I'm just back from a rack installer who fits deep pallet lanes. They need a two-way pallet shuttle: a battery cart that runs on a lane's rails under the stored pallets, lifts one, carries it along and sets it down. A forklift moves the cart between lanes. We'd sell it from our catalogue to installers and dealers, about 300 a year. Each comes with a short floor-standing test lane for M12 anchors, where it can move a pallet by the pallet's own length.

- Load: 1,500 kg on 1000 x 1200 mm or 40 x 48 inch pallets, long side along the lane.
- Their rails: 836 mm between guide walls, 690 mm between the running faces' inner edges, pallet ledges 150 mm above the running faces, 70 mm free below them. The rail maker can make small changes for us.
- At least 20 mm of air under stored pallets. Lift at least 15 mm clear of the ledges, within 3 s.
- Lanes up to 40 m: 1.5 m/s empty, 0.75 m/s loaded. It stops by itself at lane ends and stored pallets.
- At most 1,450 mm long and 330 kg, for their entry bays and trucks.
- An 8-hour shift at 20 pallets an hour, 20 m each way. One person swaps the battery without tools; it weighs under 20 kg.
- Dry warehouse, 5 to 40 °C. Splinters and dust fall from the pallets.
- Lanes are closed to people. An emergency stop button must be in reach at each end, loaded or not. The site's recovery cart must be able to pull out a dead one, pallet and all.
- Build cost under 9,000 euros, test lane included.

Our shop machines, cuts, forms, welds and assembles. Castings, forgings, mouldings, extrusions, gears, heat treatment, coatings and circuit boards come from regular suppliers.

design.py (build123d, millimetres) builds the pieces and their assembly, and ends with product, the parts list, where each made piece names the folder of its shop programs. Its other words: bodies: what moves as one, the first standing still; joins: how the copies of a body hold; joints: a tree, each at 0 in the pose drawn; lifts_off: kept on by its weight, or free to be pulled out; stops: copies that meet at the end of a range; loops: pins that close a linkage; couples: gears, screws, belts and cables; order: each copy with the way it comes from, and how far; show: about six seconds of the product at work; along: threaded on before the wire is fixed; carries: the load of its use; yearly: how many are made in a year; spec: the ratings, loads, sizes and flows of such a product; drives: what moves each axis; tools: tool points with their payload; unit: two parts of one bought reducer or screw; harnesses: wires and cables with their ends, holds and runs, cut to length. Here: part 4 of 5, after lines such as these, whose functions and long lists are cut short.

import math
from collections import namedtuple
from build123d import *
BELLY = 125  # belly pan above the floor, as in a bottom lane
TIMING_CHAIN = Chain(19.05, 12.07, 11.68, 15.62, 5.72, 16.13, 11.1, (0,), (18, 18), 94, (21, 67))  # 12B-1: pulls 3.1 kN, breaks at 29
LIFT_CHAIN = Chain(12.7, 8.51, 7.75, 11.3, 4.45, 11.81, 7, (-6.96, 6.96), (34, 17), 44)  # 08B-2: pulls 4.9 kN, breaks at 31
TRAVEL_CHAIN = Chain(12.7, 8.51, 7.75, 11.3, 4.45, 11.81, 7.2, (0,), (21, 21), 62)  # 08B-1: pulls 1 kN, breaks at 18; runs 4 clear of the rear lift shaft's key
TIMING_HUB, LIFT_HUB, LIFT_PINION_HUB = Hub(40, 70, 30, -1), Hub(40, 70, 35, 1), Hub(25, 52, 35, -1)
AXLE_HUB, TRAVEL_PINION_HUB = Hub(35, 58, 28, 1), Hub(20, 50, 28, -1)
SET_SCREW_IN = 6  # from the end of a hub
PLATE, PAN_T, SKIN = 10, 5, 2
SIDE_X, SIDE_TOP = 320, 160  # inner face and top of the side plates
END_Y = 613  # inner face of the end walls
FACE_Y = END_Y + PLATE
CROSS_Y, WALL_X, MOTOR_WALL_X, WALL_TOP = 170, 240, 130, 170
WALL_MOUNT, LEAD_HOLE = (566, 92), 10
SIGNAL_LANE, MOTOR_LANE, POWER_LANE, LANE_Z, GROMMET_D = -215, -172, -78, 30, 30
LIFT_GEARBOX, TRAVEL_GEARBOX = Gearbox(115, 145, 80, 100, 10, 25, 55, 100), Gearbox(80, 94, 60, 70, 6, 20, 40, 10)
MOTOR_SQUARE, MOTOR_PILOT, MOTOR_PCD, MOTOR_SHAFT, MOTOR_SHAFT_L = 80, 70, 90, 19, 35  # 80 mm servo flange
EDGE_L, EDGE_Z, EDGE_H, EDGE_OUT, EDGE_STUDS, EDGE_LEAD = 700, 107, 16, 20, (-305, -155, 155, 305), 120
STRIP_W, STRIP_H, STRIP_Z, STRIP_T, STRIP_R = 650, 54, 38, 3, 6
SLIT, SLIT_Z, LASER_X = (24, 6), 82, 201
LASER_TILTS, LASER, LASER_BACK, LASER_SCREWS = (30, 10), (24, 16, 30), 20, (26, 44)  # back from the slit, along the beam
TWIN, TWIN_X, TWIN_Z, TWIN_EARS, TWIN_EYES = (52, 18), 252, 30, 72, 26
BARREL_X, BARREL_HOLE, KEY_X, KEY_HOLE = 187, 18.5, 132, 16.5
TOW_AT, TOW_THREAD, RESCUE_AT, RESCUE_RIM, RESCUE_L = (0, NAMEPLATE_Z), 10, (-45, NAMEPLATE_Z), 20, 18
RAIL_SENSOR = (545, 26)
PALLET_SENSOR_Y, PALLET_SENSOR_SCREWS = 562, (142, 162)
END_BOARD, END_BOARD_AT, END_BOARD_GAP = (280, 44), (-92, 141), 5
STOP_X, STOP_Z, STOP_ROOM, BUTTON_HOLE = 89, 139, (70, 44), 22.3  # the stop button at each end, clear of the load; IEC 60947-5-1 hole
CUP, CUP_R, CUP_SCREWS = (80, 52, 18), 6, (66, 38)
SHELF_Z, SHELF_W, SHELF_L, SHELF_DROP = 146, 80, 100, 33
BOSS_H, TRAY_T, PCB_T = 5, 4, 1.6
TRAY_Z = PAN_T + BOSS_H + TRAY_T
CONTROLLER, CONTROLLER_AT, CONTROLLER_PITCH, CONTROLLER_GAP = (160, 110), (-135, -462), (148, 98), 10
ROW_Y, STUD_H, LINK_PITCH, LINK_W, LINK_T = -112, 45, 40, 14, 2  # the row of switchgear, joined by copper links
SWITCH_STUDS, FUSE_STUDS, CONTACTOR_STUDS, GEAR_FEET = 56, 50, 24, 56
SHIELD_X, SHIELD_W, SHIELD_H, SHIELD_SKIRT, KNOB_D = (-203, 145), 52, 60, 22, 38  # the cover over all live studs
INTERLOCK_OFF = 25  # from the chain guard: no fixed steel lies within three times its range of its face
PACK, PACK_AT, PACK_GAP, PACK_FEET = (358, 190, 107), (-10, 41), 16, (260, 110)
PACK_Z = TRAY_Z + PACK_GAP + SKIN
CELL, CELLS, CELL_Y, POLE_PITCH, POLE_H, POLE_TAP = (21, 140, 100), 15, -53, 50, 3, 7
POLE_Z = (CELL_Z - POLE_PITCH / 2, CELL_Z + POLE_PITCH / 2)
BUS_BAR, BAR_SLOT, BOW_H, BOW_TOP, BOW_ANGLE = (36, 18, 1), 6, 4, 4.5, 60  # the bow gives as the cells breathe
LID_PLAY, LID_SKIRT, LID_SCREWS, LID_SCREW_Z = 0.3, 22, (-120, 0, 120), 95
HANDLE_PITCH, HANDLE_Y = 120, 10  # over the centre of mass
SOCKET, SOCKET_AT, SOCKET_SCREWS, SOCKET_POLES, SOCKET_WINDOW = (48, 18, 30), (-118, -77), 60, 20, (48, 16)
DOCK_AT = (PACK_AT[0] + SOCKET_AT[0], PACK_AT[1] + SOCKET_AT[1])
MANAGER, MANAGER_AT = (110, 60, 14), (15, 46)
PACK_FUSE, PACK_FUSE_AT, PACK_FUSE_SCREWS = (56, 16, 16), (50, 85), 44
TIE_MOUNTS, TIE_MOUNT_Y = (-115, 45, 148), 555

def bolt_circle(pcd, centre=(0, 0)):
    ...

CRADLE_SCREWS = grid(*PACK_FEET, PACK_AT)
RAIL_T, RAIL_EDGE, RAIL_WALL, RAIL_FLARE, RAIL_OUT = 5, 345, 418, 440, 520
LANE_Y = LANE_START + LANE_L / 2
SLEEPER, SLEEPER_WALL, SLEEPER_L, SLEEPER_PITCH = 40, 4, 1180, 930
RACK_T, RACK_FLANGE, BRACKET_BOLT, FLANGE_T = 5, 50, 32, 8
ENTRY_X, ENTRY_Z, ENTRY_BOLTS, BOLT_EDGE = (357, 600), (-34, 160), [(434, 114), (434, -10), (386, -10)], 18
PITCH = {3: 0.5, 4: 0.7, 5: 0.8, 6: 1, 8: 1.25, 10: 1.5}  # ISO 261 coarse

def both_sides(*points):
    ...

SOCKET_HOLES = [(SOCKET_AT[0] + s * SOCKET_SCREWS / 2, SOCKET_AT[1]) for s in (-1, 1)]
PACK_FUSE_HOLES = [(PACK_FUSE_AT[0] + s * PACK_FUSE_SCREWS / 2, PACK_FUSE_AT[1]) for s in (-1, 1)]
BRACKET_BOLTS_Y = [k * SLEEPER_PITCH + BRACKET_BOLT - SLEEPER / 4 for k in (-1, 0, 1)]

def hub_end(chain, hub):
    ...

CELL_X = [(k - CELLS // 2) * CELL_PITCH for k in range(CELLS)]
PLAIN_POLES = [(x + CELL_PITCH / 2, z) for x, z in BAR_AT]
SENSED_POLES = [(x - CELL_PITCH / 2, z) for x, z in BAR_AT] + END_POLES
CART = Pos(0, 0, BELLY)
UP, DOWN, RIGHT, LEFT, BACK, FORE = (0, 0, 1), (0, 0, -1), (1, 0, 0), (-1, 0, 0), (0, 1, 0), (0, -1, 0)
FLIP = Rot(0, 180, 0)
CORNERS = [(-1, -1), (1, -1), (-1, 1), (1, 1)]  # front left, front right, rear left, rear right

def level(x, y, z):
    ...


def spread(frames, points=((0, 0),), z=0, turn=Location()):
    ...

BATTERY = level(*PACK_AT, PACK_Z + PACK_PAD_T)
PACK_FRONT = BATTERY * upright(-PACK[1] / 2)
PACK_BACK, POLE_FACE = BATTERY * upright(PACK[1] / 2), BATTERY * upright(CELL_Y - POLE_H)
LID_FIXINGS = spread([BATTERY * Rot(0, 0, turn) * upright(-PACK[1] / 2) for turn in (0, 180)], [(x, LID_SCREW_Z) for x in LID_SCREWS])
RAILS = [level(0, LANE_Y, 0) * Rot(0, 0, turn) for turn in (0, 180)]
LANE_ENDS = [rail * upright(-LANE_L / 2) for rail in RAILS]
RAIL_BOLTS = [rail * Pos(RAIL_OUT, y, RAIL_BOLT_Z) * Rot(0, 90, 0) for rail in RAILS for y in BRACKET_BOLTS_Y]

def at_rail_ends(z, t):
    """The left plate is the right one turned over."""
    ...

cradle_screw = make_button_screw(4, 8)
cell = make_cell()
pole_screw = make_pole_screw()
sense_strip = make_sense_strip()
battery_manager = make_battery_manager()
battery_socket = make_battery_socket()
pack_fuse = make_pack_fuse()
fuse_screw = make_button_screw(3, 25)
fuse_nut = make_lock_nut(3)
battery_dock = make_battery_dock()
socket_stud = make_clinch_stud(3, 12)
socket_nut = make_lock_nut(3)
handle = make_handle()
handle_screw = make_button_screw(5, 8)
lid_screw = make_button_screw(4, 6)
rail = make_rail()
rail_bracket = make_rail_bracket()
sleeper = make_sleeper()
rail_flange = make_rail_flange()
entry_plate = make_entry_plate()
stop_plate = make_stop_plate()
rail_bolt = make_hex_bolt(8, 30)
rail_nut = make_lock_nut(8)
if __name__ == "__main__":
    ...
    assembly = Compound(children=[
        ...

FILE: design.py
        *[place * cradle_screw for place in spread([CART], CRADLE_SCREWS, PACK_Z)],  # Cradle screw
        *[place * cell for place in spread([BATTERY], [(x, CELL_Y) for x in CELL_X])],  # Cell
        *[place * pole_screw for place in spread([POLE_FACE], PLAIN_POLES, BUS_BAR[2]) + spread([POLE_FACE], SENSED_POLES, BUS_BAR[2] + 0.5)],  # Pole screw
        POLE_FACE * Pos(Z=BUS_BAR[2]) * sense_strip,  # Sense strip-1
        PACK_FRONT * Pos(*MANAGER_AT, -SKIN) * FLIP * battery_manager,  # Battery manager-1
        BATTERY * Pos(*SOCKET_AT, SKIN) * battery_socket,  # Battery socket-1
        BATTERY * Pos(PACK_FUSE_AT[0], SKIN + (PACK_FUSE[1] - PACK[1]) / 2, PACK_FUSE_AT[1]) * pack_fuse,  # Pack fuse-1
        *[place * fuse_screw for place in spread([PACK_FRONT], PACK_FUSE_HOLES)],  # Fuse screw
        *[place * fuse_nut for place in spread([PACK_FRONT], PACK_FUSE_HOLES, -SKIN - PACK_FUSE[1], FLIP)],  # Fuse nut
        level(*DOCK_AT, TRAY_Z) * battery_dock,  # Battery dock-1
        *[place * socket_stud for place in spread([BATTERY], SOCKET_HOLES)],  # Socket stud
        *[place * socket_nut for place in spread([BATTERY], SOCKET_HOLES, SKIN + 4)],  # Socket nut
        BATTERY * Pos(0, HANDLE_Y, PACK[2] + 2 * SKIN) * handle,  # Handle-1
        *[place * handle_screw for place in spread([BATTERY], both_sides((HANDLE_PITCH / 2, HANDLE_Y)), PACK[2] + SKIN, FLIP)],  # Handle screw
        *[place * lid_screw for place in spread(LID_FIXINGS, z=LID_PLAY + SKIN)],  # Lid screw
        *[place * rail for place in RAILS],  # Rail
        *[place * rail_bracket for place in spread(RAILS, [(0, y - BRACKET_BOLT) for y in BRACKET_BOLTS_Y])],  # Rail bracket
        *[place * sleeper for place in [Pos(0, LANE_Y + k * SLEEPER_PITCH, SLEEPER / 2) for k in (-1, 0, 1)]],  # Sleeper
        *[place * rail_flange for place in at_rail_ends(0, FLANGE_T)],  # Rail flange
        *[place * entry_plate for place in at_rail_ends(FLANGE_T, RACK_T)],  # Entry plate
        *[place * stop_plate for place in at_rail_ends(FLANGE_T + RACK_T, RACK_T)],  # Stop plate
        *[place * rail_bolt for place in RAIL_BOLTS + spread(LANE_ENDS, both_sides(*ENTRY_BOLTS), FLANGE_T + 2 * RACK_T)],  # Rail bolt
        *[place * rail_nut for place in spread(RAIL_BOLTS, z=-RAIL_T - RACK_T, turn=FLIP) + spread(LANE_ENDS, both_sides(*ENTRY_BOLTS), 0, FLIP)],  # Rail nut
    ])

# ================================================================ the product
S355, S235, DC01, DX51 = "structural steel S355", "mild steel S235", "steel DC01", "galvanised steel DX51D"
C45, CRMO, RACE, ALU, ALU_BAR = "steel C45", "alloy steel 42CrMo4", "bearing steel 100Cr6", "aluminium 5052-H32", "aluminium 6061-T6"
DARK, PANEL, WHITE, ORANGE, AMBER = "#1f2124 paint", "#363946 paint", "#f1f5f6 paint", "#ea4a24 paint", "#c98a2b plastic"
SERVO = "brushless servo motor 48 V 750 W, 2.4 N m, 3000 rpm, 80 mm flange, with 4 N m spring brake and absolute encoder"
LIFT_REDUCER = "planetary gearbox 115 mm, 100:1, 220 N m, taper roller output bearings for 6 kN, with shaft seal"
TRAVEL_REDUCER = "planetary gearbox 80 mm, 10:1, 50 N m, with shaft seal"
DRIVE_WHEEL = "drive wheel 100 x 50, hot-cast Vulkollan 93 Shore A bonded to blasted steel, bore 25 H7 with keyway, for 600 kg at 4 km/h"
SPHERICAL = "sealed spherical roller bearing BS2-2206-2RS, 30 x 62 x 25"
GUIDE_ROLLER = "polyurethane guide roller 50 x 20 on ball bearings, stud M10"
YOKE_ROLLER = "needle bearing yoke roller NATR17-PP, 17 x 40 x 21"
CONTACT_EDGE = "safety contact edge 16 x 20 x 700, normally closed, 24 V, on a studded carrier, with two-pole socket"
LAMP = "chromed LED bezel M12 with light guide"
BARREL = "photoelectric sensor M18 with background suppression, 24 V 0.7 W, PNP, M8 socket"
KEY_SWITCH = "key switch 16 mm, stop - run - reset (spring return), 2 NC and 1 NO, 24 V 1 A, with lead"
RANGE_SENSOR = "laser range sensor 0.03 to 10 m, 24 V 1.5 W, 0 to 10 V, M8 socket"
STOP_BUTTON = "emergency stop head 40 mm, twist to release, for a 22.3 hole"
HINGE = "torque hinge 44 x 34, 1.8 N m"
CAM_LOCK = "cam lock 19 x 12 with cranked tongue, key-retaining: the key comes out only when it is locked"
ISOLATOR = "battery isolator switch 48 V 100 A"


def made(folder, material, finish, **more):
    return {"folder": folder, "material": material, "finish": finish, **more}


def bought(name, finish=None, grams=None, material=None, **more):
    return {k: v for k, v in {"bought": name, "finish": finish, "grams": grams, "material": material, **more}.items() if v}


def thread(male, d, z0, z1, at=(0, 0), pitch=None):
    return {"male": male, "d": d, "pitch": pitch or PITCH[d], "from": [*at, z0], "to": [*at, z1]}


def hub_thread(chain, hub):
    z = hub_end(chain, hub) - hub.side * SET_SCREW_IN
    return [{"male": False, "d": 6, "pitch": 1, "from": [0, hub.d / 2, z], "to": [0, hub.bore / 2, z]}]


def gearbox_threads(box):
    return ([thread(False, box.screw, 0, -2 * box.screw, p) for p in bolt_circle(box.pcd)]
            + [thread(False, 5, -box.length, 12 - box.length, p) for p in bolt_circle(MOTOR_PCD)])


def studs(pitch):
    return [thread(True, 6, STUD_H, STUD_H + 11, p) for p in both_sides((pitch / 2, 0))]


POLE_THREADS = [{"male": False, "d": 4, "pitch": PITCH[4], "from": [0, -POLE_H, z], "to": [0, POLE_TAP - POLE_H, z]} for z in POLE_Z]
LASER_THREADS = [{"male": False, "d": 3, "pitch": PITCH[3], "from": [s * LASER[0] / 2, 0, -back], "to": [s * (LASER[0] / 2 - 8), 0, -back]} for s in (-1, 1) for back in LASER_SCREWS]
PIECES = {
    "Side plate": made("side_plate", S355, DARK),
    "Cross member": made("cross_member", S355, DARK),
    "Bearing wall": made("bearing_wall", S355, DARK),
    "Motor wall": made("motor_wall", S355, DARK),
    "End wall": made("end_wall", S355, DARK),
    "Gusset": made("gusset", S355, DARK),
    "Jack lug": made("jack_lug", S355, DARK),
    "Cover tab": made("cover_tab", S355, DARK),
    "Belly pan": made("belly_pan", S235, "#55524e paint"),
    "Fork band": made("fork_band", "rubber NR", "black rubber"),
    "Service cover": made("service_cover", DC01, PANEL),
    "Pan screw": bought("ISO10642 M5x12", "blackened steel"),
    "Service screw": bought("ISO7380 M5x10"),
    "Wheel housing": made("wheel_housing", C45, "blackened steel"),
    "Axle housing": made("axle_housing", C45, "blackened steel"),
    "Drive axle": made("drive_axle", CRMO, "bright steel"),
    "Idler stub": made("idler_stub", CRMO, "bright steel"),
    "Bearing sleeve": made("bearing_sleeve", C45, "blackened steel"),
    "Wheel core": bought(DRIVE_WHEEL, "grey steel", 1900, "steel"),
    "Wheel tread": bought(DRIVE_WHEEL, AMBER, 140, "polyurethane"),
    "Wheel bearing outer": bought(SPHERICAL, "bright steel", 230, RACE),
    "Wheel bearing inner": bought(SPHERICAL, "bright steel", 110, RACE),
    "Tail bearing outer": bought("ball bearing 6206-2RS, 30 x 62 x 16", "bright steel", 140, RACE),
    "Tail bearing inner": bought("ball bearing 6206-2RS, 30 x 62 x 16", "bright steel", 60, RACE),
    "Bore circlip": bought("bore circlip DIN 472 62 x 2", "blackened steel", 12, "spring steel", flexible=True),
    "Shim ring": bought("shim ring DIN 988 50 x 62 x 1.5", "steel", 12, "steel"),
    "Wheel housing screw": bought("ISO4762 M8x16"),
    "Circlip": bought("shaft circlip DIN 471 40 x 1.75", "blackened steel", 6, "spring steel", flexible=True),
    "Wheel key": bought("parallel key DIN 6885 A 8 x 7 x 32", "bright steel", 13, C45),
    "Axle key": bought("parallel key DIN 6885 A 10 x 8 x 22", "bright steel", 12, C45),
    "Wheel washer": bought("shaft end washer 10.5 x 35 x 5, quenched and tempered", "zinc steel", 34, C45),
    "Wheel bolt": bought("ISO4017 M10x20"),
    "Guide stud": bought(GUIDE_ROLLER, "bright steel", 55, "steel", threads=[thread(True, 10, PLATE - 2, PLATE + 14)]),
    "Guide roller": bought(GUIDE_ROLLER, AMBER, 110, "steel with polyurethane tyre"),
    "Guide nut": bought("ISO7040 M10"),
    "Lift housing": made("lift_housing", C45, "blackened steel"),
    "Lift shaft": made("lift_shaft", CRMO, "bright steel"),
    "Crank spacer": made("crank_spacer", C45, "blackened steel"),
    "Crank": made("crank", CRMO, "blackened steel"),
    "Track": made("track", CRMO, "blackened steel"),
    "Track keeper": made("track_keeper", S355, "blackened steel"),
    "Deck beam": made("deck_beam", S355, PANEL),
    "Deck cap": made("deck_cap", S355, PANEL),
    "Deck tie": made("deck_tie", S355, PANEL),
    "Grip strip": made("grip_strip", "rubber EPDM", "black rubber"),
    "Guide pin": made("guide_pin", C45, "bright steel"),
    "Pilot pin": made("pilot_pin", C45, "bright steel"),
    "Guide block": made("guide_block", S355, "zinc steel"),
    "Rest pad": made("rest_pad", "rubber NBR", "black rubber"),
    "Lift mount": made("lift_mount", S355, "zinc steel"),
    "Travel mount": made("travel_mount", S355, "zinc steel"),
    "Chain guard": made("chain_guard", DX51, "zinc steel"),
    "Lift bearing outer": bought(SPHERICAL, "bright steel", 230, RACE),
    "Lift bearing inner": bought(SPHERICAL, "bright steel", 110, RACE),
    "Lift housing screw": bought("ISO4762 M8x20"),
    "Short key": bought("parallel key DIN 6885 A 8 x 7 x 22", "bright steel", 9, C45),
    "Long key": bought("parallel key DIN 6885 A 12 x 8 x 63", "bright steel", 45, C45),
    "Clamp screw": bought("ISO4762 M8x30"),
    "Roller inner": bought(YOKE_ROLLER, "bright steel", 40, RACE),
    "Roller outer": bought(YOKE_ROLLER, "bright steel", 105, RACE),
    "Roller washer": bought("large washer ISO7093 M8, 24 x 2", "zinc steel", 6, "steel"),
    "Roller screw": bought("ISO7380 M8x12"),
    "Deck screw": bought("ISO7380 M8x20"),
    "Pin washer": bought("hardened thick washer DIN 6340 M8, 23 x 4", "zinc steel", 11, "steel"),
    "Keeper screw": bought("ISO4762 M6x20"),
    "Guide bush": bought("sintered bronze bush ISO 2795, 25 x 32 x 25", "bronze", 53, "sintered bronze"),
    "Block screw": bought("ISO7380 M8x20"),
    "Timing sprocket": bought("sprocket 12B-1, 18 teeth, bore 40, keyway 12", "steel", 1000, C45, threads=hub_thread(TIMING_CHAIN, TIMING_HUB)),
    "Lift sprocket": bought("sprocket 08B-2, 34 teeth, bore 40, keyway 12", "steel", 1800, C45, threads=hub_thread(LIFT_CHAIN, LIFT_HUB)),
    "Lift pinion": bought("sprocket 08B-2, 17 teeth, bore 25, keyway 8", "steel", 570, C45, threads=hub_thread(LIFT_CHAIN, LIFT_PINION_HUB)),
    "Travel pinion": bought("sprocket 08B-1, 21 teeth, bore 20, keyway 6", "steel", 540, C45, threads=hub_thread(TRAVEL_CHAIN, TRAVEL_PINION_HUB)),
    "Axle sprocket": bought("sprocket 08B-1, 21 teeth, bore 35, keyway 10", "steel", 510, C45, threads=hub_thread(TRAVEL_CHAIN, AXLE_HUB)),
    "Timing chain": bought("roller chain 12B-1, simplex, with two turnbuckles M10, in all 94 pitches", "grey steel", 2100, "steel"),
    "Lift chain": bought("roller chain 08B-2, duplex, 44 pitches", "grey steel", 760, "steel"),
    "Travel chain": bought("roller chain 08B-1, simplex, 62 pitches", "grey steel", 550, "steel"),
    "Set screw": bought("ISO4026 M6x8"),
    "Lift gearbox": bought(LIFT_REDUCER, "grey steel", 4700, "steel", threads=gearbox_threads(LIFT_GEARBOX)),
    "Lift carrier": bought(LIFT_REDUCER, "bright steel", 3000, "steel"),
    "Lift sun": bought(LIFT_REDUCER, "bright steel", 300, "steel"),
    "Travel gearbox": bought(TRAVEL_REDUCER, "grey steel", 1450, "steel", threads=gearbox_threads(TRAVEL_GEARBOX)),
    "Travel carrier": bought(TRAVEL_REDUCER, "bright steel", 480, "steel"),
    "Travel sun": bought(TRAVEL_REDUCER, "bright steel", 170, "steel"),
    "Motor stator": bought(SERVO, "black paint", 1900, "aluminium"),
    "Motor rotor": bought(SERVO, "bright steel", 900, "steel"),
    "Motor brake": bought(SERVO, "aluminium", 700, "steel"),
    "Motor encoder": bought(SERVO, "black plastic", 120, "PBT-GF30"),
    "Motor screw": bought("ISO4762 M5x16"),
    "Lift gearbox screw": bought("ISO4762 M10x25"),
    "Travel gearbox screw": bought("ISO4762 M6x20"),
    "Mount washer": bought("ISO7089 M8"),
    "Mount screw": bought("ISO4762 M8x20"),
    "Jack screw": bought("ISO4026 M8x35"),
    "Jack nut": bought("ISO4032 M8"),
    "End panel": made("end_panel", DC01, PANEL),

    "Right corner": made("right_corner", DC01, WHITE),
    "Left corner": made("left_corner", DC01, WHITE),
    "Sensor strip": made("sensor_strip", DC01, WHITE),
    "Nameplate": made("nameplate", ALU, "#c3ccd6 paint"),
    "Bezel": made("bezel", DC01, WHITE),
    "Display lens": made("display_lens", "acrylic", "#38121c plastic"),
    "Number disc": made("number_disc", "PET", "white plastic"),
    "Aerial shelf": made("aerial_shelf", DC01, PANEL),
    "Well collar": made("well_collar", "rubber EPDM", "black rubber"),
    "Laser bracket": made("laser_bracket", DX51, "zinc steel"),
    "End board": made("end_board", "FR4", "green plastic"),
    "Display": bought("two-digit red LED display DA04-11SURKWA, 10 mm, on two socket strips 1 x 8, 7 high", "#8a1a1a plastic", 4, "PBT-GF30"),
    "Contact edge": bought(CONTACT_EDGE, "#d8d545 plastic", 130, "TPE"),
    "Edge carrier": bought(CONTACT_EDGE, "aluminium", 65, "aluminium", threads=[thread(True, 5, -2, -19, (x, 0)) for x in EDGE_STUDS]),
    "Buffer": bought("rubber buffer 30 x 15, stud M8 x 12", "black rubber", 24, "rubber NR", threads=[thread(True, 8, 0, -12)]),
    "Weld stud": bought("weld stud M5 x 20, ISO 13918 PT, steel 4.8, copper plated", "copper", 3, "steel", threads=[thread(True, 5, 1.5, 20)]),
    "Panel nut": bought("ISO7040 M5"),
    "Bezel screw": bought("ISO7380 M3x10", "stainless steel"),
    "Nameplate screw": bought("ISO7380 M3x10", "stainless steel"),
    "Rescue socket": bought("flush panel socket M12, 4 poles, A-coded, 24 V 4 A, with solder cups", "chrome", 18, "brass", threads=[thread(True, 16, 0, -RESCUE_L, pitch=1.5)]),
    "Rescue socket nut": bought("panel nut M16 x 1.5", "chrome", 3, "brass", threads=[thread(False, 16, 0, 3, pitch=1.5)]),
    "Lamp bezel": bought(LAMP, "chrome", 8, "brass", threads=[thread(True, 12, 0, -8, pitch=0.75)]),
    "Lamp lens": bought(LAMP, "#dfe6e2 plastic", 1, "PC"),
    "Lamp nut": bought("panel nut M12 x 0.75", "chrome", 1, "brass", threads=[thread(False, 12, 0, 2.5, pitch=0.75)]),
    "Barrel sensor": bought(BARREL, "black plastic", 16, "PBT-GF30", threads=[thread(True, 18, 0, -30, pitch=1)]),
    "Barrel lens": bought(BARREL, "#14141e plastic", 2, "acrylic"),
    "Barrel nut": bought("panel nut M18 x 1", "chrome", 8, "brass", threads=[thread(False, 18, 0, 4, pitch=1)]),
    "Key switch": bought(KEY_SWITCH, "chrome", 30, "zinc", threads=[thread(True, 16, 0, -22, pitch=1)]),
    "Key plug": bought(KEY_SWITCH, "bright steel", 8, "brass"),
    "Key switch nut": bought("panel nut M16 x 1", "chrome", 3, "brass", threads=[thread(False, 16, 0, 3, pitch=1)]),
    "Range sensor": bought(RANGE_SENSOR, "black plastic", 55, "ABS"),
    "Range sensor eyes": bought(RANGE_SENSOR, "#d5dcdc plastic", 2, "acrylic"),
    "Gap laser": bought("laser distance sensor 0.05 to 2 m, 24 V 1 W, 0 to 10 V, M8 socket", "#4a2c3a plastic", 25, "ABS", threads=LASER_THREADS),
    "Laser screw": bought("ISO7380 M3x8"),
    "Sensor screw": bought("ISO7380 M4x10"),
    "Pallet sensor": bought("photoelectric sensor with background suppression, 24 V 0.7 W, PNP, M8 socket", "#5a1a20 plastic", 15, "PBT-GF30"),
    "Pallet sensor screw": bought("ISO7380 M3x16"),
    "Shelf screw": bought("ISO7380 M5x10"),
    "Stop button": bought(STOP_BUTTON, "red plastic", 30, "PA6", threads=[thread(True, 22, 0, -14, pitch=1.5)]),
    "Stop contacts": bought("contact block 2 NC, 24 V 3 A, with ring nut M22", "black plastic", 35, "PA6", threads=[thread(False, 22, -TRAY_T, -TRAY_T - 13, pitch=1.5)]),
    "Stop cup": made("stop_cup", ALU_BAR, "#d9c520 paint"),
    "Cup screw": bought("ISO7380 M5x25"),
    "Aerial": bought("dome aerial 2.4 and 5 GHz, M22 bush, with coax lead", "black plastic", 60, "ASA", threads=[thread(True, 22, 0, -14, pitch=1.5)]),
    "Aerial nut": bought("panel nut M22 x 1.5", "chrome", 10, "brass", threads=[thread(False, 22, 0, 5, pitch=1.5)]),
    "End board standoff": bought("hexagon standoff M3 x 5, male-female", "brass", 1, "brass", threads=[thread(True, 3, 0, -6), thread(False, 3, END_BOARD_GAP, 0.8)]),
    "Board screw": bought("ISO7380 M3x5"),
    "Front cover": made("front_cover", DC01, PANEL),
    "Rear cover": made("rear_cover", DC01, PANEL),
    "Middle cover": made("middle_cover", DC01, PANEL),
    "Hatch": made("hatch", DC01, PANEL),
    "Hatch ledge": made("hatch_ledge", DC01, PANEL),
    "Hinge bar": made("hinge_bar", S355, PANEL),
    "Cover screw": bought("ISO7380 M5x10", "zinc steel"),
    "Hinge base": bought(HINGE, "stainless steel", 22, "stainless steel 304"),
    "Hinge flap": bought(HINGE, "stainless steel", 14, "stainless steel 304"),
    "Hinge screw": bought("ISO7380 M4x8"),
    "Clinch nut": bought("CLINCH M4"),
    "Hatch switch": bought("inductive safety switch, two channels, 8 mm, 24 V 0.7 W, M8 socket", "yellow plastic", 25, "PBT-GF30"),
    "Hatch switch standoff": bought("hexagon standoff M4 x 25, male-female", "brass", 8, "brass", threads=[thread(True, 4, 0, -6), thread(False, 4, INTERLOCK_OFF, INTERLOCK_OFF - 10)]),
    "Hatch switch screw": bought("ISO7380 M4x20"),
    "Lock barrel": bought(CAM_LOCK, "chrome", 18, "zinc", threads=[thread(True, 19, 0, -12, pitch=1)]),
    "Lock plug": bought(CAM_LOCK, "bright steel", 12, "zinc"),
    "Lock tongue": bought(CAM_LOCK, "zinc steel", 12, "steel"),
    "Lock nut": bought("panel nut M19 x 1", "zinc steel", 3, "steel", threads=[thread(False, 19, 0, 3, pitch=1)]),
    "Control tray": made("control_tray", DX51, "zinc steel"),
    "Power tray": made("power_tray", DX51, "zinc steel"),
    "Drive tray": made("drive_tray", DX51, "zinc steel"),
    "Controller board": made("controller_board", "FR4", "green plastic"),
    "Switch bracket": made("switch_bracket", DX51, "zinc steel"),
    "Power link": made("power_link", "copper", "copper"),
    "Terminal cover": made("terminal_cover", "PC V0", "clear"),
    "Cover standoff": bought("hexagon standoff M4 x 60, male-female, polyamide", "white plastic", 3, "PA6", threads=[thread(True, 4, 0, -6), thread(False, 4, SHIELD_H, SHIELD_H - 10)]),
    "Terminal cover screw": bought("ISO7380 M4x10"),
    "Weld boss": bought("round weld nut M4, 12 x 5", "steel", 4, "steel", threads=[thread(False, 4, BOSS_H, 0)]),
    "Tray screw": bought("ISO7380 M4x8"),
    "Grommet": bought("rubber grommet, hole 30, bore 25, for 10 mm plate", "black rubber", 5, "rubber EPDM"),
    "Tie mount": bought("self-adhesive cable tie mount 20 x 20", "white plastic", 1, "PA6"),
    "Controller standoff": bought("hexagon standoff M3 x 10, male-female", "brass", 2, "brass", threads=[thread(True, 3, 0, -6), thread(False, 3, CONTROLLER_GAP, 0.8)]),
    "DIN rail": bought("DIN rail EN 60715 35 x 7.5, 152 long", "zinc steel", 54, "steel"),
    "Converter": bought("DC-DC converter 48 V to 24 V, 60 W, with DIN rail clip", "#7c8288 plastic", 210, "PC V0"),
    "Safety relay": bought("configurable two-channel safety relay 24 V 3 W, 45 wide, 32 screw terminals, with contact edge, guard, feedback and monitored reset inputs, "
                           "and six outputs of 2 A, each with its own on-delay and pulse timer, with DIN rail clip", "yellow plastic", 280, "PC V0"),
    "Radio": bought("Wi-Fi serial client 24 V 3 W, with DIN rail clip", "#2b4a78 plastic", 150, "PC V0"),
    "Main switch": bought(ISOLATOR, "black plastic", 220, "PBT-GF30 V0", threads=studs(SWITCH_STUDS)),
    "Switch knob": bought(ISOLATOR, "red plastic", 15, "PA6"),
    "Fuse block": bought("fuse block 58 V with a 30 A slow fuse and a 3 A fuse", "black plastic", 130, "PBT-GF30 V0", threads=studs(FUSE_STUDS)),
    "Contactor": bought("DC contactor 48 V 100 A, coil 24 V 4 W with suppressor, with mirror contact", "#3c3c40 plastic", 190, "PBT-GF30 V0", threads=studs(CONTACTOR_STUDS)),
    "Minus post": bought("insulated terminal post M6, 48 V 100 A", "black plastic", 35, "PBT-GF30 V0", threads=studs(0)[:1]),
    "Precharge resistor": bought("aluminium-clad resistor 22 ohm, for pulses of 50 J, with leads", "aluminium", 30, "aluminium"),
    "Precharge relay": bought("force-guided DC relay, 1 NO 60 V 3 A and 1 NC, coil 24 V 0.7 W with suppressor, with screw terminals", "#3c3c40 plastic", 35, "PBT-GF30 V0"),
    "Terminal nut": bought("ISO7040 M6"),
    "Post nut": bought("insulated cap nut M6", "black plastic", 6, "PA6", threads=[thread(False, 6, 0, 12)]),
    "Servo drive": bought("servo drive 48 V, 20 A, 45 A peak, CANopen, with two-channel STO, chopper, a brake output with a 24 V feed of its own, and a forced brake release input that works with the drive dead", "black anodised aluminium", 480, "aluminium"),
    "Braking resistor": bought("aluminium-clad braking resistor 5 ohm 100 W, with leads", "aluminium", 140, "aluminium"),
    "Resistor screw": bought("ISO7380 M4x10"),
    "Lift switch": bought("inductive proximity switch M12, 4 mm, 24 V 0.3 W, PNP, M8 socket", "chrome", 22, "brass", threads=[thread(True, 12, 14, -20, pitch=1)]),
    "Lift switch nut": bought("panel nut M12 x 1", "chrome", 4, "brass", threads=[thread(False, 12, 0, 4, pitch=1)]),
    "Gear screw": bought("ISO7380 M4x8"),
    "Battery cradle": made("battery_cradle", DX51, "zinc steel"),
    "Battery mat": made("battery_mat", "rubber NR", "black rubber"),
    "Battery case": made("battery_case", DC01, "#8d9299 paint"),
    "Battery lid": made("battery_lid", DC01, "#8d9299 paint"),
    "Bus bar": made("bus_bar", "aluminium 1050-H14", "aluminium"),
    "Cell pad": made("cell_pad", "foam", "black rubber"),
    "Cell bed": made("cell_bed", "rubber EPDM", "black rubber"),
    "Stack plate": made("stack_plate", ALU_BAR, "aluminium"),
    "Stack strap": bought("endless battery module strap, stainless steel 16 x 0.5 in an insulating sleeve, for 347 x 100", "black plastic", 65, "stainless steel 304"),
    "Stack screw": bought("ISO7380 M4x10"),
    "Cradle standoff": bought("hexagon standoff M4 x 16, male-female", "zinc steel", 6, "steel", threads=[thread(True, 4, 0, -6), thread(False, 4, PACK_GAP, PACK_GAP - 10)]),
    "Cradle screw": bought("ISO7380 M4x8"),
    "Cell": bought("rechargeable prismatic LiFePO4 cell 3.2 V 30 Ah, 21 x 100 x 140", "#2f6fc0 plastic", 630, "aluminium", threads=POLE_THREADS),
    "Pole screw": bought("button head screw M4 x 8 with captive conical spring washer", "stainless steel", 1.7, "stainless steel 304", threads=[thread(True, 4, 0, -7)]),
    "Sense strip": bought("flexible cell sensing strip 15S with thermistor and ring tabs", "#b9772a plastic", 12, "aluminium"),
    "Battery manager": bought("battery protection unit (BMS) 15S LiFePO4, 48 V 50 A, with balancer, thermistor input, charge counter and isolated CAN", "red paint", 170, "aluminium"),
    "Battery socket": bought("blind-mate drawer connector, socket half, 2 poles 60 V 75 A and 3 signal contacts, touch-proof, 10,000 matings", "#2456b0 plastic", 45, "PBT-GF30 V0"),
    "Pack fuse": bought("fuse 58 V 40 A, breaks 2 kA, in a closed holder with leads", "black plastic", 35, "PBT-GF30 V0"),
    "Fuse screw": bought("ISO7380 M3x25"),
    "Fuse nut": bought("ISO10511 M3"),
    "Battery dock": bought("blind-mate drawer connector, plug half on floating bushes, 2 poles 60 V 75 A and 3 signal contacts, steel guide pins, 10,000 matings", "#2456b0 plastic", 50, "PBT-GF30 V0"),
    "Socket stud": bought("STUD M3x12"),
    "Socket nut": bought("ISO10511 M3"),
    "Handle": bought("folding handle 120, M5", "chrome", 130, "steel", threads=[thread(False, 5, 0, 8, p) for p in both_sides((HANDLE_PITCH / 2, 0))]),
    "Handle screw": bought("ISO7380 M5x8"),
    "Lid screw": bought("ISO7380 M4x6"),
    "Rail": made("rail", S355, "zinc steel"),
    "Rail bracket": made("rail_bracket", S235, ORANGE),
    "Sleeper": made("sleeper", S235, ORANGE),
    "Rail flange": made("rail_flange", S355, "zinc steel"),
    "Entry plate": made("entry_plate", S235, ORANGE),
    "Stop plate": made("stop_plate", S235, ORANGE),
    "Rail bolt": bought("ISO4017 M8x30"),
    "Rail nut": bought("ISO7040 M8"),
}


def some(piece, first, last=None):
    """Copies first to last of a piece."""
    return [f"{piece}-{k}" for k in range(first, (last or first) + 1)]


def batch(piece, k, size):
    """The k-th set of so many copies."""
    return some(piece, size * (k - 1) + 1, size * k)


def each(k, *pieces):
    return [f"{piece}-{k}" for piece in pieces]


def spot(x, y, z):
    return [x, y, z + BELLY]


FOUR, TWO = (1, 2, 3, 4), (1, 2)


def wheel_set(k):
    return each(k, "Wheel core", "Wheel tread", "Wheel key", "Wheel washer", "Wheel bolt", "Wheel bearing inner")


def crank_shaft(k):
    at_ends = ("Crank", "Crank spacer", "Short key", "Clamp screw", "Lift bearing inner", "Roller inner", "Roller washer", "Roller screw")
    return each(k, "Lift shaft", "Long key", "Circlip", "Timing sprocket", "Set screw") + [copy for piece in at_ends for copy in batch(piece, k, 2)]

BODIES = {
    "lane": some("Rail", 1, 2) + some("Rail bracket", 1, 6) + some("Sleeper", 1, 3) + some("Rail flange", 1, 4)
    + some("Entry plate", 1, 4) + some("Stop plate", 1, 4) + some("Rail bolt", 1, 18) + some("Rail nut", 1, 18),
    "axle": ["Drive axle-1", "Axle sprocket-1", "Axle key-1", "Set screw-6"] + wheel_set(3) + wheel_set(4),
    "left idler": each(1, "Idler stub", "Tail bearing inner", "Bearing sleeve") + wheel_set(1),
    "right idler": each(2, "Idler stub", "Tail bearing inner", "Bearing sleeve") + wheel_set(2),
    "travel output": ["Travel carrier-1", "Travel pinion-1", "Set screw-5"],
    "travel rotor": ["Motor rotor-2", "Travel sun-1"],
    "front cranks": crank_shaft(1) + ["Lift sprocket-1", "Set screw-3"],
    "rear cranks": crank_shaft(2),
    "lift output": ["Lift carrier-1", "Lift pinion-1", "Set screw-4"],
    "lift rotor": ["Motor rotor-1", "Lift sun-1"],
    "deck": some("Deck beam", 1, 2) + some("Deck tie", 1, 2) + some("Deck cap", 1, 4) + some("Grip strip", 1, 2)
    + some("Track", 1, 4) + some("Track keeper", 1, 4) + some("Keeper screw", 1, 8) + some("Guide pin", 1, 2) + some("Pilot pin", 1, 2)
    + some("Pin washer", 1, 4) + some("Deck screw", 1, 12),
    **{f"crank roller {k}": [f"Roller outer-{k}"] for k in FOUR},
    **{f"guide roller {k}": [f"Guide roller-{k}"] for k in FOUR},
    "hatch": ["Hatch-1", "Lock barrel-1", "Lock nut-1"] + some("Hinge flap", 1, 2) + some("Hinge screw", 5, 8) + some("Clinch nut", 1, 4),
    "hatch lock": ["Lock plug-1", "Lock tongue-1"],
}

# ---------------------------------------------------------------- joins
# Screws in metal threads go in with medium thread locker, which isn't listed as a join
PANELS = {1: "End panel-1", 2: "End panel-2"}
STUD_OWNERS = ["Left corner"] * 2 + ["Right corner"] * 2 + ["Sensor strip"] * 4
JOINS = [["Hatch ledge-1", "Middle cover-1", "weld"], ["Hinge bar-1", "Middle cover-1", "weld"],  # spot welds
         ["Battery mat-1", "Battery cradle-1", "glue"], ["Battery case-1", "Battery mat-1", "rests"],  # the shut hatch keeps it in the cradle
         ["Well collar-1", "Aerial shelf-1", "glue"],
         ["Battery manager-1", "Battery case-1", "glue"]]  # heat-conducting tape
for k, (sx, sy) in enumerate(CORNERS, 1):
    side, end = (3 + sx) // 2, (3 + sy) // 2
    JOINS += [[a, b, "weld"] for a, b in (  # MAG fillets
        (f"Side plate-{side}", f"Cross member-{end}"), (f"Side plate-{side}", f"End wall-{end}"),
        (f"Bearing wall-{k}", f"Cross member-{end}"), (f"Bearing wall-{k}", f"End wall-{end}"),
        (f"Gusset-{k}", f"Side plate-{side}"), (f"Gusset-{k}", f"End wall-{end}"), (f"Deck beam-{side}", f"Deck tie-{end}"))]
    JOINS += [[f"Guide bush-{k}", f"Guide block-{k}", "press"], [f"Rest pad-{k}", f"Guide block-{k}", "glue"],
              [f"Lift bearing inner-{k}", f"Lift shaft-{end}", "press"], [f"Wheel bearing inner-{k}", "Drive axle-1" if sy > 0 else f"Idler stub-{k}", "press"]]
for k in TWO:
    JOINS += [[f"Motor wall-{k}", f"Cross member-{k}", "weld"], [f"Motor wall-{k}", f"End wall-{k}", "weld"], [f"Cover tab-{k}", f"End wall-{k}", "weld"],
              [f"Fork band-{k}", "Belly pan-1", "glue"], [f"Grip strip-{k}", f"Deck beam-{k}", "glue"]]
    JOINS += [[f"Tail bearing inner-{k}", f"Idler stub-{k}", "press"]]
    JOINS += [[stud, owner, "weld"] for stud, owner in zip(batch("Weld stud", k, 12), [PANELS[k]] * 4 + each(k, *STUD_OWNERS))]  # stud welds
    JOINS += [[disc, PANELS[k], "glue"] for disc in batch("Number disc", k, 2)] + [[f"Display-{k}", f"End board-{k}", "solder"]]
JOINS += [[lug, f"Motor wall-{k}", "weld"] for k in TWO for lug in batch("Jack lug", k, 2)]
JOINS += [[f"Deck cap-{k}", f"Deck beam-{n}", "weld"] for k, n in enumerate((1, 2, 2, 1), 1)]
JOINS += [[f"Clinch nut-{k}", "Hatch-1" if k <= 4 else "Battery case-1", "press"] for k in range(1, 11)]  # clinched
JOINS += [[nut, "Belly pan-1", "weld"] for nut in some("Weld boss", 1, 12)]  # projection welds
JOINS += [[mount, "Belly pan-1", "glue"] for mount in some("Tie mount", 1, 6)] + [["Tie mount-7", "Motor wall-2", "glue"]]
JOINS += [[unit, "DIN rail-1", "snap"] for unit in each(1, "Converter", "Safety relay", "Radio")]
JOINS += [[stud, "Battery case-1", "press"] for stud in some("Socket stud", 1, 2)]  # clinched
JOINS += [[strip, "Battery case-1", "glue"] for strip in some("Cell bed", 1, 2)]
STACKED = ["Stack plate-1", *[copy for k in range(1, CELLS + 1) for copy in each(k, "Cell pad", "Cell")], f"Cell pad-{CELLS + 1}", "Stack plate-2"]
JOINS += [[a, b, "glue"] for a, b in zip(STACKED, STACKED[1:])]  # the pads are adhesive on both faces
JOINS += [[strap, plate, "tie"] for strap in some("Stack strap", 1, 2) for plate in some("Stack plate", 1, 2)]  # the squeezed pads keep them taut
JOINS += [[f"Rail bracket-{k}", f"Sleeper-{n}", "weld"] for k, n in enumerate((1, 2, 3, 3, 2, 1), 1)]  # MAG fillets
JOINS += [[f"Rail flange-{k}", f"Rail-{n}", "weld"] for k, n in enumerate((2, 1, 1, 2), 1)]


# ---------------------------------------------------------------- order of assembly
def put(copies, way=None, travel=60, **more):
    copies = [copies] if isinstance(copies, str) else copies
    return {"put": copies, **({"from": way, "travel": travel} if way else {}), **more}


def group(name, first, *steps):
    return {"group": name, "steps": [put(first), *steps]}


OUT = {1: LEFT, 2: RIGHT, 3: LEFT, 4: RIGHT}
IN = {1: RIGHT, 2: LEFT, 3: RIGHT, 4: LEFT}
OUTSIDE, INSIDE = {1: FORE, 2: BACK}, {1: BACK, 2: FORE}
DROP = 200


def weld_chassis():
    steps = [put("Side plate-1"), put(some("Cross member", 1, 2), RIGHT), put("Side plate-2", RIGHT)]
    for k in TWO:
        steps += [put(batch("Bearing wall", k, 2) + [f"Motor wall-{k}"], OUTSIDE[k], 480), put(f"End wall-{k}", OUTSIDE[k])]
    return steps + [put(some("Gusset", 1, 4), DOWN, 100), put(some("Cover tab", 1, 2), UP), put(some("Jack lug", 1, 4), LEFT)]


def cartridge(name, housing, rings, circlip, shims):
    """A bearing in its housing, with the shims that hold it if it is on the chains' side."""
    way = LEFT if shims else RIGHT
    return group(name, housing, *[put(copies, way) for copies in (shims[:1], rings, shims[1:], circlip) if copies])


def fit_lift():
    """Each shaft is built up on the bench, and lowered into the walls' slots as one."""
    steps = []
    for k in TWO:
        sprockets = [put(f"Timing sprocket-{k}", LEFT, 520), put(f"Set screw-{k}", UP)]
        sprockets += [put("Lift sprocket-1", LEFT, 520), put("Set screw-3", UP)] if k == 1 else []
        ends = []
        for n in (2 * k - 1, 2 * k):
            shims = batch("Shim ring", k + 1, 2) if n == 2 * k else []
            ends += [cartridge(f"lift bearing {n}", f"Lift housing-{n}", each(n, "Lift bearing outer", "Lift bearing inner"), f"Bore circlip-{4 + n}", shims),
                     put(f"@lift bearing {n}", OUT[n], 90), put(f"Crank spacer-{n}", OUT[n]), put(f"Short key-{n}", UP), put(f"Crank-{n}", OUT[n]), put(f"Clamp screw-{n}", UP),
                     put(each(n, "Roller inner", "Roller outer"), OUT[n]), put(f"Roller washer-{n}", OUT[n]), put(f"Roller screw-{n}", OUT[n])]
        steps += [group(f"lift shaft {k}", f"Lift shaft-{k}", put(f"Long key-{k}", UP), put(f"Circlip-{k}", RIGHT, 90), *sprockets, *ends), put(f"@lift shaft {k}", UP, DROP)]
    for k in FOUR:
        steps += [put(batch("Lift housing screw", k, 4), OUT[k], 120), put(f"Service cover-{k}", OUT[k], 100),
                  group(f"guide {k}", f"Guide block-{k}", put(f"Guide bush-{k}", UP), put(f"Rest pad-{k}", UP)),
                  put(f"@guide {k}", UP, DROP), put(batch("Block screw", k, 4), OUT[k])]
    return steps + [put(batch("Service screw", k, 8), OUT[k]) for k in TWO]


def fit_gearmotor(k, name, set_screw):
    return [group(f"{name.lower()} gearmotor", each(1, f"{name} gearbox", f"{name} carrier", f"{name} sun"),
                  put(each(k, "Motor stator", "Motor rotor", "Motor brake", "Motor encoder"), LEFT), put(batch("Motor screw", k, 4), LEFT, 180),
                  put(f"{name} mount-1", RIGHT, 80), put(some(f"{name} gearbox screw", 1, 4), RIGHT, 80),
                  put(f"{name} pinion-1", RIGHT), put(set_screw, UP, 80)),
            put(f"@{name.lower()} gearmotor", path=[[-48, 0, 0], [0, 0, DROP]]),
            *[put(batch(piece, k, 4), path=[[-325, 0, 0], [0, 0, DROP]]) for piece in ("Mount washer", "Mount screw")],
            *[put(batch(piece, k, 2), path=[[0, 75 * OUTSIDE[k][1], 0], [0, 0, DROP]]) for piece in ("Jack screw", "Jack nut")]]


def fit_wheels():
    steps = [put("Axle sprocket-1", UP, DROP), group("drive axle", "Drive axle-1", put("Axle key-1", UP)),
             put("@drive axle", LEFT, 830), put("Set screw-6", UP)]
    for k in FOUR:
        rings = each(k, "Wheel bearing outer", "Wheel bearing inner")
        if k <= 2:
            steps += [group(f"stub {k}", f"Idler stub-{k}", *[put(copies, OUT[k], 140) for copies in (each(k, "Tail bearing outer", "Tail bearing inner"), f"Bearing sleeve-{k}", rings)]),
                      group(f"cartridge {k}", f"Wheel housing-{k}", put(f"@stub {k}", IN[k], 140), put(f"Bore circlip-{k}", IN[k]))]
        else:
            steps += [cartridge(f"cartridge {k}", f"Axle housing-{k - 2}", rings, f"Bore circlip-{k}", some("Shim ring", 1, 2) if k == 4 else [])]
        steps += [put(f"@cartridge {k}", OUT[k], 140), put(batch("Wheel housing screw", k, 4), OUT[k], 100), put(f"Wheel key-{k}", UP),
                  put(each(k, "Wheel core", "Wheel tread"), OUT[k], 70), put(f"Wheel washer-{k}", OUT[k]), put(f"Wheel bolt-{k}", OUT[k]),
                  put(each(k, "Guide stud", "Guide roller"), DOWN, 120), put(f"Guide nut-{k}", UP, 100)]
    return steps


def fit_end(k):
    out, inward, studs_here = OUTSIDE[k], INSIDE[k], batch("Weld stud", k, 12)
    lamps = [put(each(n, "Lamp bezel", "Lamp lens"), out) for n in range(4 * k - 3, 4 * k + 1)]
    return [group(f"panel {k}", PANELS[k], put(studs_here[:4], inward), *lamps, put(batch("Lamp nut", k, 4), inward), put(batch("Number disc", k, 2), out)),
            group(f"left corner {k}", f"Left corner-{k}", put(studs_here[4:6], inward)),
            group(f"right corner {k}", f"Right corner-{k}", put(studs_here[6:8], inward)),
            group(f"strip {k}", f"Sensor strip-{k}", put(studs_here[8:], inward)),
            *[put(f"@{name} {k}", out) for name in ("panel", "left corner", "right corner", "strip")],
            put(each(k, "Contact edge", "Edge carrier"), out), put(batch("Panel nut", k, 16), inward, 20), put(batch("Buffer", k, 2), out),
            put(f"Display lens-{k}", out), put(f"Bezel-{k}", out), put(batch("Bezel screw", k, 2), out),
            *[put(each(n, "Barrel sensor", "Barrel lens"), out) for n in (2 * k - 1, 2 * k)], put(each(k, "Key switch", "Key plug"), out),
            put(f"Rescue socket-{k}", out), put(batch("Barrel nut", k, 2) + each(k, "Key switch nut", "Rescue socket nut"), inward, 35),
            put(f"Nameplate-{k}", out), put(batch("Nameplate screw", k, 4), out),
            *[put(each(n, "Range sensor", "Range sensor eyes"), path=[[0, 30 * inward[1], 0], [0, 0, -60]]) for n in (2 * k - 1, 2 * k)],
            *[step for n, side in zip((2 * k - 1, 2 * k), (IN[k], OUT[k])) for step in (
                group(f"laser {n}", f"Gap laser-{n}", put(f"Laser bracket-{n}", side), put(batch("Laser screw", n, 2), side)),
                put(f"@laser {n}", path=[[0, 20 * inward[1], 0], [0, 0, DROP]]))],
            put(batch("Sensor screw", k, 4) + batch("Sensor screw", k + 2, 4), inward, 30),
            put(each(4 + k, "Barrel sensor", "Barrel lens"), OUT[k], 130), put(f"Barrel nut-{4 + k}", IN[k], 35),
            group(f"end board {k}", f"End board-{k}", put(f"Display-{k}", out)),
            put(batch("End board standoff", k, 6), inward, 30), put(f"@end board {k}", path=[[0, 55 * inward[1], 0], [0, 0, DROP]]),
            put(batch("Board screw", k, 6), inward, 30),
            put(batch("Pallet sensor", k, 2), UP), *[put(batch("Pallet sensor screw", n, 2), IN[n], 30) for n in (2 * k - 1, 2 * k)]]


def fit_stop(k):
    return [group(f"stop {k}", f"Stop cup-{k}", put(f"Stop button-{k}", OUTSIDE[k]), put(f"Stop contacts-{k}", INSIDE[k])),
            put(f"@stop {k}", path=[[0, 40 * INSIDE[k][1], 0], [0, 0, DROP]]), put(batch("Cup screw", k, 4), INSIDE[k])]


def fit_electrics():
    return [group("aerial well", "Aerial shelf-1", put("Aerial-1", UP), put("Aerial nut-1", DOWN), put("Well collar-1", UP)),
            put("@aerial well", path=[[0, 20, 0], [0, 0, DROP]]),
            put(some("Shelf screw", 1, 2), path=[[0, SHELF_L + 20, 0], [0, 0, DROP]]),
            put("Braking resistor-1", UP), put(some("Resistor screw", 1, 2) + ["Tie mount-7"], LEFT, 30),
            put(some("Grommet", 1, 3), BACK, 30), put(some("Grommet", 4, 6), FORE, 30),
            group("floor", "Belly pan-1", put(some("Weld boss", 1, 12), UP), put(some("Fork band", 1, 2), DOWN), put(some("Tie mount", 1, 6), UP),
                  put(each(1, "Control tray", "Power tray", "Drive tray"), UP), put(some("Tray screw", 1, 12), UP),
                  put(some("Controller standoff", 1, 4) + some("Cradle standoff", 1, 4) + some("Cover standoff", 1, 2), UP), put(each(1, "Main switch", "Switch knob"), UP, 100),
                  put(each(1, "Fuse block", "Minus post", "Precharge resistor", "Precharge relay", "Battery dock", "DIN rail", "Switch bracket", "Chain guard")
                      + some("Contactor", 1, 2) + some("Servo drive", 1, 2), UP, DROP),
                  put(some("Gear screw", 1, 31), UP, DROP), put(some("Power link", 1, 3), UP, DROP), put(some("Terminal nut", 2, 6), UP, DROP),
                  put(each(1, "Converter", "Safety relay", "Radio"), UP, DROP), put("Controller board-1", UP, DROP), put(some("Board screw", 13, 16), UP, DROP),
                  put(some("Lift switch", 1, 2), FORE), put(some("Lift switch nut", 1, 2), BACK, 30), put(some("Lift switch nut", 3, 4), FORE, 40)),
            put("@floor", DOWN, DROP), put(some("Pan screw", 1, 14), DOWN)]


def fit_deck():
    """The pins stand in their bushes first. The deck drops over the two pilots, and the other pins are screwed to it where they stand."""
    return [put(some("Guide pin", 1, 2) + some("Pilot pin", 1, 2), UP, 150),
            group("lifting deck", "Deck beam-1", put(some("Deck tie", 1, 2), DOWN), put("Deck beam-2", UP),
                  *[put(batch("Deck cap", k, 2), OUTSIDE[k]) for k in TWO], put(some("Track", 1, 4), DOWN),
                  put(some("Deck screw", 1, 8), UP), put(some("Grip strip", 1, 2), UP)),
            put("@lifting deck", UP, DROP), put(some("Pin washer", 1, 4), UP), put(some("Deck screw", 9, 12), UP),
            put(some("Track keeper", 1, 4), DOWN), put(some("Keeper screw", 1, 8), DOWN)]


def build_battery():
    """The stack is squeezed in a press while the straps go on. They set its length, and the bars are then fitted one by one."""
    return [group("cell stack", STACKED[0], *[put(copy, RIGHT) for copy in STACKED[1:]], put("Stack strap-1", FORE), put("Stack strap-2", BACK),
                  put(some("Bus bar", 1, CELLS - 1), FORE), put(some("Pole screw", 1, CELLS - 1), FORE), put("Sense strip-1", FORE),
                  put(some("Pole screw", CELLS, 2 * CELLS), FORE)),
            group("lid", "Battery lid-1", put("Handle-1", UP), put(some("Handle screw", 1, 2), DOWN)),
            group("battery", "Battery case-1", put(some("Clinch nut", 5, 7), BACK), put(some("Clinch nut", 8, 10), FORE), put(some("Socket stud", 1, 2), DOWN),
                  put(some("Cell bed", 1, 2), UP, 120), put("Battery manager-1", path=[[0, 10, 0], [0, 0, 120]]),
                  put("Battery socket-1", UP, 120), put(some("Socket nut", 1, 2), UP, 120),
                  put("Pack fuse-1", UP), put(some("Fuse screw", 1, 2), FORE), put(some("Fuse nut", 1, 2), BACK, 20),
                  put("@cell stack", UP, 120), put(some("Stack screw", 1, 4), BACK),
                  put("@lid", UP), put(some("Lid screw", 1, 3), FORE), put(some("Lid screw", 4, 6), BACK)),
            put("Battery cradle-1", UP, DROP), put(some("Cradle screw", 1, 4), UP, DROP), put("Battery mat-1", UP, DROP), put("@battery", UP, DROP)]


def close_top():
    return [group("hatch leaf", "Hatch-1", put(some("Clinch nut", 1, 4), DOWN)),
            group("hatch cover", "Middle cover-1", put(each(1, "Hatch ledge", "Hinge bar"), DOWN), put("@hatch leaf", UP), *[put(each(k, "Hinge base", "Hinge flap"), UP) for k in TWO],
                  put(some("Hinge screw", 1, 8), UP), put(each(1, "Lock barrel", "Lock plug"), UP), put("Lock nut-1", DOWN), put("Lock tongue-1", DOWN)),
            put("@hatch cover", UP), put(each(1, "Front cover", "Rear cover"), UP), put(some("Cover screw", 1, 26), UP)]


def build_lane():
    return [*[group(f"rail {k}", f"Rail-{k}", put(f"Rail flange-{3 - k}", FORE), put(f"Rail flange-{2 + k}", BACK)) for k in TWO],
            group("rails", some("Sleeper", 1, 3), put(some("Rail bracket", 1, 6), UP), *[put(f"@rail {k}", UP, DROP) for k in TWO],
                  *[step for k in TWO for step in (
                      put(batch("Rail bolt", k, 3), IN[k]), put(batch("Rail nut", k, 3), path=[[25 * OUT[k][0], 0, 0], [0, 0, -DROP]]),
                      put(batch("Entry plate", k, 2), OUTSIDE[k]), put(batch("Stop plate", k, 2), OUTSIDE[k]),
                      put(batch("Rail bolt", k + 1, 6), OUTSIDE[k]), put(batch("Rail nut", k + 1, 6), INSIDE[k], 30))]),
            put("@rails", DOWN, 300)]  # on site a forklift lowers the cart onto the rails


ORDER = [*weld_chassis(), *fit_end(1), *fit_end(2), *fit_stop(1), *fit_stop(2), *fit_lift(),
         *fit_gearmotor(1, "Lift", "Set screw-4"), *fit_gearmotor(2, "Travel", "Set screw-5"),
         *fit_wheels(), *fit_deck(),
         *[put(f"{name} chain-1", in_place="threaded") for name in ("Timing", "Lift", "Travel")],
         *fit_electrics(), put(some("Hatch switch standoff", 1, 2), LEFT, 30), put("Hatch switch-1", UP), put(some("Hatch switch screw", 1, 2), LEFT, 30),
         put(["Terminal nut-1", "Terminal nut-7", "Terminal nut-8", "Post nut-1"], UP, DROP), put("Terminal cover-1", UP, DROP),
         put(some("Terminal cover screw", 1, 2), UP, DROP), *build_battery(), *close_top(), *build_lane()]


def copies_in(steps):
    return [copy for step in steps for copy in (copies_in(step["steps"]) if "group" in step else step["put"]) if copy[0] != "@"]


BODIES["chassis"] = [copy for copy in copies_in(ORDER) if not any(copy in body for body in BODIES.values())]

# ---------------------------------------------------------------- wiring
# 48 V, 20 A (45 A peak): cells, battery manager, 40 A pack fuse, socket and dock, main switch, 30 A fuse, both contactors in series, both drives; 6 mm2.
# The safety relay times the precharge: it closes K1, the first contactor, and K3, the precharge relay; after 0.3 s K2, the second contactor; then it drops K3.
# The resistor lies in series with K3 across K2, and charges the drives' 2000 uF with 2.5 A at most, to 99.9 %; a dead short puts 41 J into it.
# 24 V, 2.5 A: converter behind the 3 A fuse; it feeds controller, end boards, sensors, radio, safety relay and the drives' logic.
# Travel and lift motor, each with brake and encoder: its own servo drive, by the motor looms. One moves at a time.
# Braking resistor: the travel drive's chopper. Lift switches: controller J3, by the signal loom.
# Battery manager: CAN, by the signal loom; on its count of the charge the cart returns to the entry in time.
# Range, obstacle, gap, pallet and rail sensors: J2 and J3 of their end's board, by the end looms; from there CAN.
# Stop buttons, the key switches' stop position (two channels) and contact edges: in series through the trunks to the safety relay; the hatch
# switch by the power loom. The relay's contacts feed both contactors, both STO inputs of each drive, and BRAKE24, the brakes' only supply on board:
# when they open, the spring brakes close whatever the firmware does. It resets only if the mirror contacts of K1, K2 and K3 are closed,
# and only by a key switch, which is wired to it through the trunks. The controller can but acknowledge a contact edge, on the operator's word.

# Rescue sockets: by the signal loom to the drives' forced brake release. 24 V from the rescue cart on pins 1 and 3 frees the wheels, on 2 and 4 the lift.
POWER = ["+24V", "GND"]
BUS = POWER + ["CANH", "CANL"]
SAFE_FEEDS = ["STO1", "STO2", "BRAKE24", "GND"]
STOP_LOOPS = ["STOP1A", "STOP1B", "STOP2A", "STOP2B", "EDGEA", "EDGEB"]
KEY_PINS, BUTTON_PINS = ["+24V", "RESET", "STOP1A", "STOP1K", "STOP2A", "STOP2K"], ["STOP1K", "STOP1B", "STOP2K", "STOP2B"]
TRUNK_PINS = BUS + STOP_LOOPS + ["RESET"]
FRONT_PINS = BUS + ["S11", "S1M", "S21", "S2M", "E1", "EM", "RESET"]
REAR_PINS = BUS + ["S1M", "S12", "S2M", "S22", "EM", "E2", "RESET"]
SIGNAL_PINS = REAR_PINS + BUS + POWER + ["DOWN"] + POWER + ["UP"] + BUS[1:]
CONTROL_PINS = ["SUPPLY", "GND"] + POWER + ["RADIO_A", "RADIO_B"] + POWER + ["S11", "S12", "S21", "S22", "E1", "E2", "ACK", "SAFE", "RESET"]
SENSED = ("AHEAD", "RANGE", "GAP", "PALLET")
LEFT_PINS = [net for signal in SENSED for net in POWER + [signal + "_L"]] + POWER + ["RAIL"]
RIGHT_PINS = [net for signal in SENSED for net in POWER + [signal + "_R"]] + KEY_PINS + BUTTON_PINS + STOP_LOOPS[4:]
M8_PINS = (1, 3, 4, 2)  # IEC 60947-5-2: plus, minus, output, second output
RESCUE_PINS = {"lift": (2, 4), "travel": (1, 3)}
COLOURS = ("brown", "blue", "black", "white", "grey", "pink", "green", "yellow", "red", "violet", "orange")
THIN, SENSOR_LEAD, TRUNK, CAN_CABLE = "0.5 mm2 flex", "3x0.14 cable", "12x0.14 screened cable", "4x0.14 screened cable"


def terminal(copy, by, at, out, **more):
    return {"on": copy, "by": by, "at": spot(*at), "out": out, **more}


def sensor_plug(copy, at, out, pins=3):
    return terminal(copy, f"M8 {pins}", at, out, keyed="label")


def socket(board, ref):
    return {"board": board, "ref": ref, "fitted_in_place": True, "keyed": "label"}


def tied(copy, x, y, z, along=BACK):
    return {"tie": copy, "at": spot(x, y, z), "along": along}


def cable(kind, start, first_pin, end, nets, amps=0.1, pins=range(1, 13)):
    """Its cores take the pins at the start from first_pin on, and these pins at the end."""
    return {"kind": kind, "from": start, "to": end, "cores": [[net, str(first_pin + k), str(pins[k]), COLOURS[k], amps] for k, net in enumerate(nets)]}


def trunk(start, end, nets):
    return cable(TRUNK, start, 1, end, [a if a == b else f"{a}>{b}" for a, b in zip(nets, TRUNK_PINS)], 0.4)


def harness(name, after, ends, runs, **more):
    """A run is its stations in turn; the cut length from one to the next comes from CUT_LENGTHS."""
    lengths, laid = iter(CUT_LENGTHS[name]), []
    for run in runs:
        stations, cover = (run["via"], run["cover"]) if isinstance(run, dict) else (run, None)
        via = [item for station in stations[:-1] for item in ([station, next(lengths)] if isinstance(station, str) else [spot(*station)])] + stations[-1:]
        laid.append({"via": via, "cover": cover} if cover else via)
    return {"name": name, "after": after, "ends": ends, "runs": laid, **more}


def braided(*stations):
    return {"via": list(stations), "cover": "braid"}


def end_looms(k):
    s, name, board = 3 - 2 * k, ("Front", "Rear")[k - 1], f"End board-{k}"
    here = lambda x, y, z: (s * x, s * y, z)
    inward, outer = here(0, 1, 0), -FACE_Y - STRIP_T
    ties = {f"tie{n}": tied(f"Tie mount-{3 * k - 3 + n}", *here(x, -TIE_MOUNT_Y, PAN_T + 12), RIGHT) for n, x in enumerate(TIE_MOUNTS, 1)}

    def sensors(side):
        n, corner = 2 * k - (side < 0), 2 * k - (side * s < 0)
        back = Vector(BACK).rotate(Axis.X, -LASER_TILTS[side > 0])
        return {"ahead": sensor_plug(f"Barrel sensor-{n}", here(side * BARREL_X, outer + 36, STRIP_Z), inward),
                "range": sensor_plug(f"Range sensor-{n}", here(side * TWIN_X, 20 - END_Y, TWIN_Z), inward),
                "gap": sensor_plug(f"Gap laser-{n}", here(*(Vector(side * LASER_X, -FACE_Y - SKIN / 2, SLIT_Z) + back * (LASER_BACK + LASER[2]))), here(*back)),
                "pallet": sensor_plug(f"Pallet sensor-{corner}", here(side * (WALL_X - 5.5), -PALLET_SENSOR_Y, PALLET_SENSOR_SCREWS[0] - 7), DOWN)}

    def leads(ends, pins):
        return [cable(SENSOR_LEAD, "plug", 3 * n + 1, end, pins[3 * n:3 * n + 3], pins=M8_PINS) for n, end in enumerate(ends)]

    clear_of_chain = {"wall": tied("Tie mount-7", MOTOR_WALL_X - 12, *WALL_MOUNT, UP)} if k == 2 else {}
    left = {**sensors(-1), "rail": sensor_plug(f"Barrel sensor-{4 + k}", here(36 - SIDE_X - PLATE, -RAIL_SENSOR[0], RAIL_SENSOR[1]), here(1, 0, 0))}
    button = (here(STOP_X, CUP[2] + 33 - END_Y, STOP_Z - 15), DOWN)
    switches = {"key": terminal(f"Key switch-{k}", "lead", here(KEY_X, outer + 32, STRIP_Z), inward),
                "stop": terminal(f"Stop contacts-{k}", "ferrule", *button, row=RIGHT, pitch=4),
                "edge": terminal(f"Edge carrier-{k}", "JST PH 2", here(EDGE_LEAD, -FACE_Y - SKIN, EDGE_Z), inward, row=RIGHT, after=f"Edge carrier-{k}")}
    return [harness(f"{name} left loom", "Pan screw-1", {"plug": socket(board, "J2"), **left},
                    [braided("plug", *(clear_of_chain or [here(-130, -562, 112)]), here(-85, -558, 60), "tie1"), *[["tie1", end] for end in left]],
                    holds={"tie1": ties["tie1"], **clear_of_chain}, cables=leads(left, LEFT_PINS)),
            harness(f"{name} right loom", "Pan screw-1", {"plug": socket(board, "J3"), **sensors(1), **switches},
                    [braided("plug", here(8, -562, 105), here(10, -560, 45), "tie2", "tie3"), ["tie3", here(176, -537, 28), "ahead"],
                     *[["tie3", end] for end in ("range", "gap", "pallet")],
                     ["tie2", "key"], ["tie2", "stop"], ["tie2", here(112, -575, 65), here(EDGE_LEAD, -600, EDGE_Z), "edge"]],
                    holds={n: ties[n] for n in ("tie2", "tie3")},
                    cables=leads(sensors(1), RIGHT_PINS) + [cable("6x0.14 cable", "plug", 13, "key", KEY_PINS), cable("4x0.14 cable", "plug", 19, "stop", BUTTON_PINS),
                                                            cable("2x0.14 cable", "plug", 23, "edge", STOP_LOOPS[4:])])]


def lane_ties(x, z):
    return {name: tied("Power tray-1", x, y, TRAY_Z + z) for name, y in (("fore", -110), ("mid", 10), ("aft", 110))}


def grommet_at(x, side):
    return (x, side * (CROSS_Y + PLATE / 2), LANE_Z)
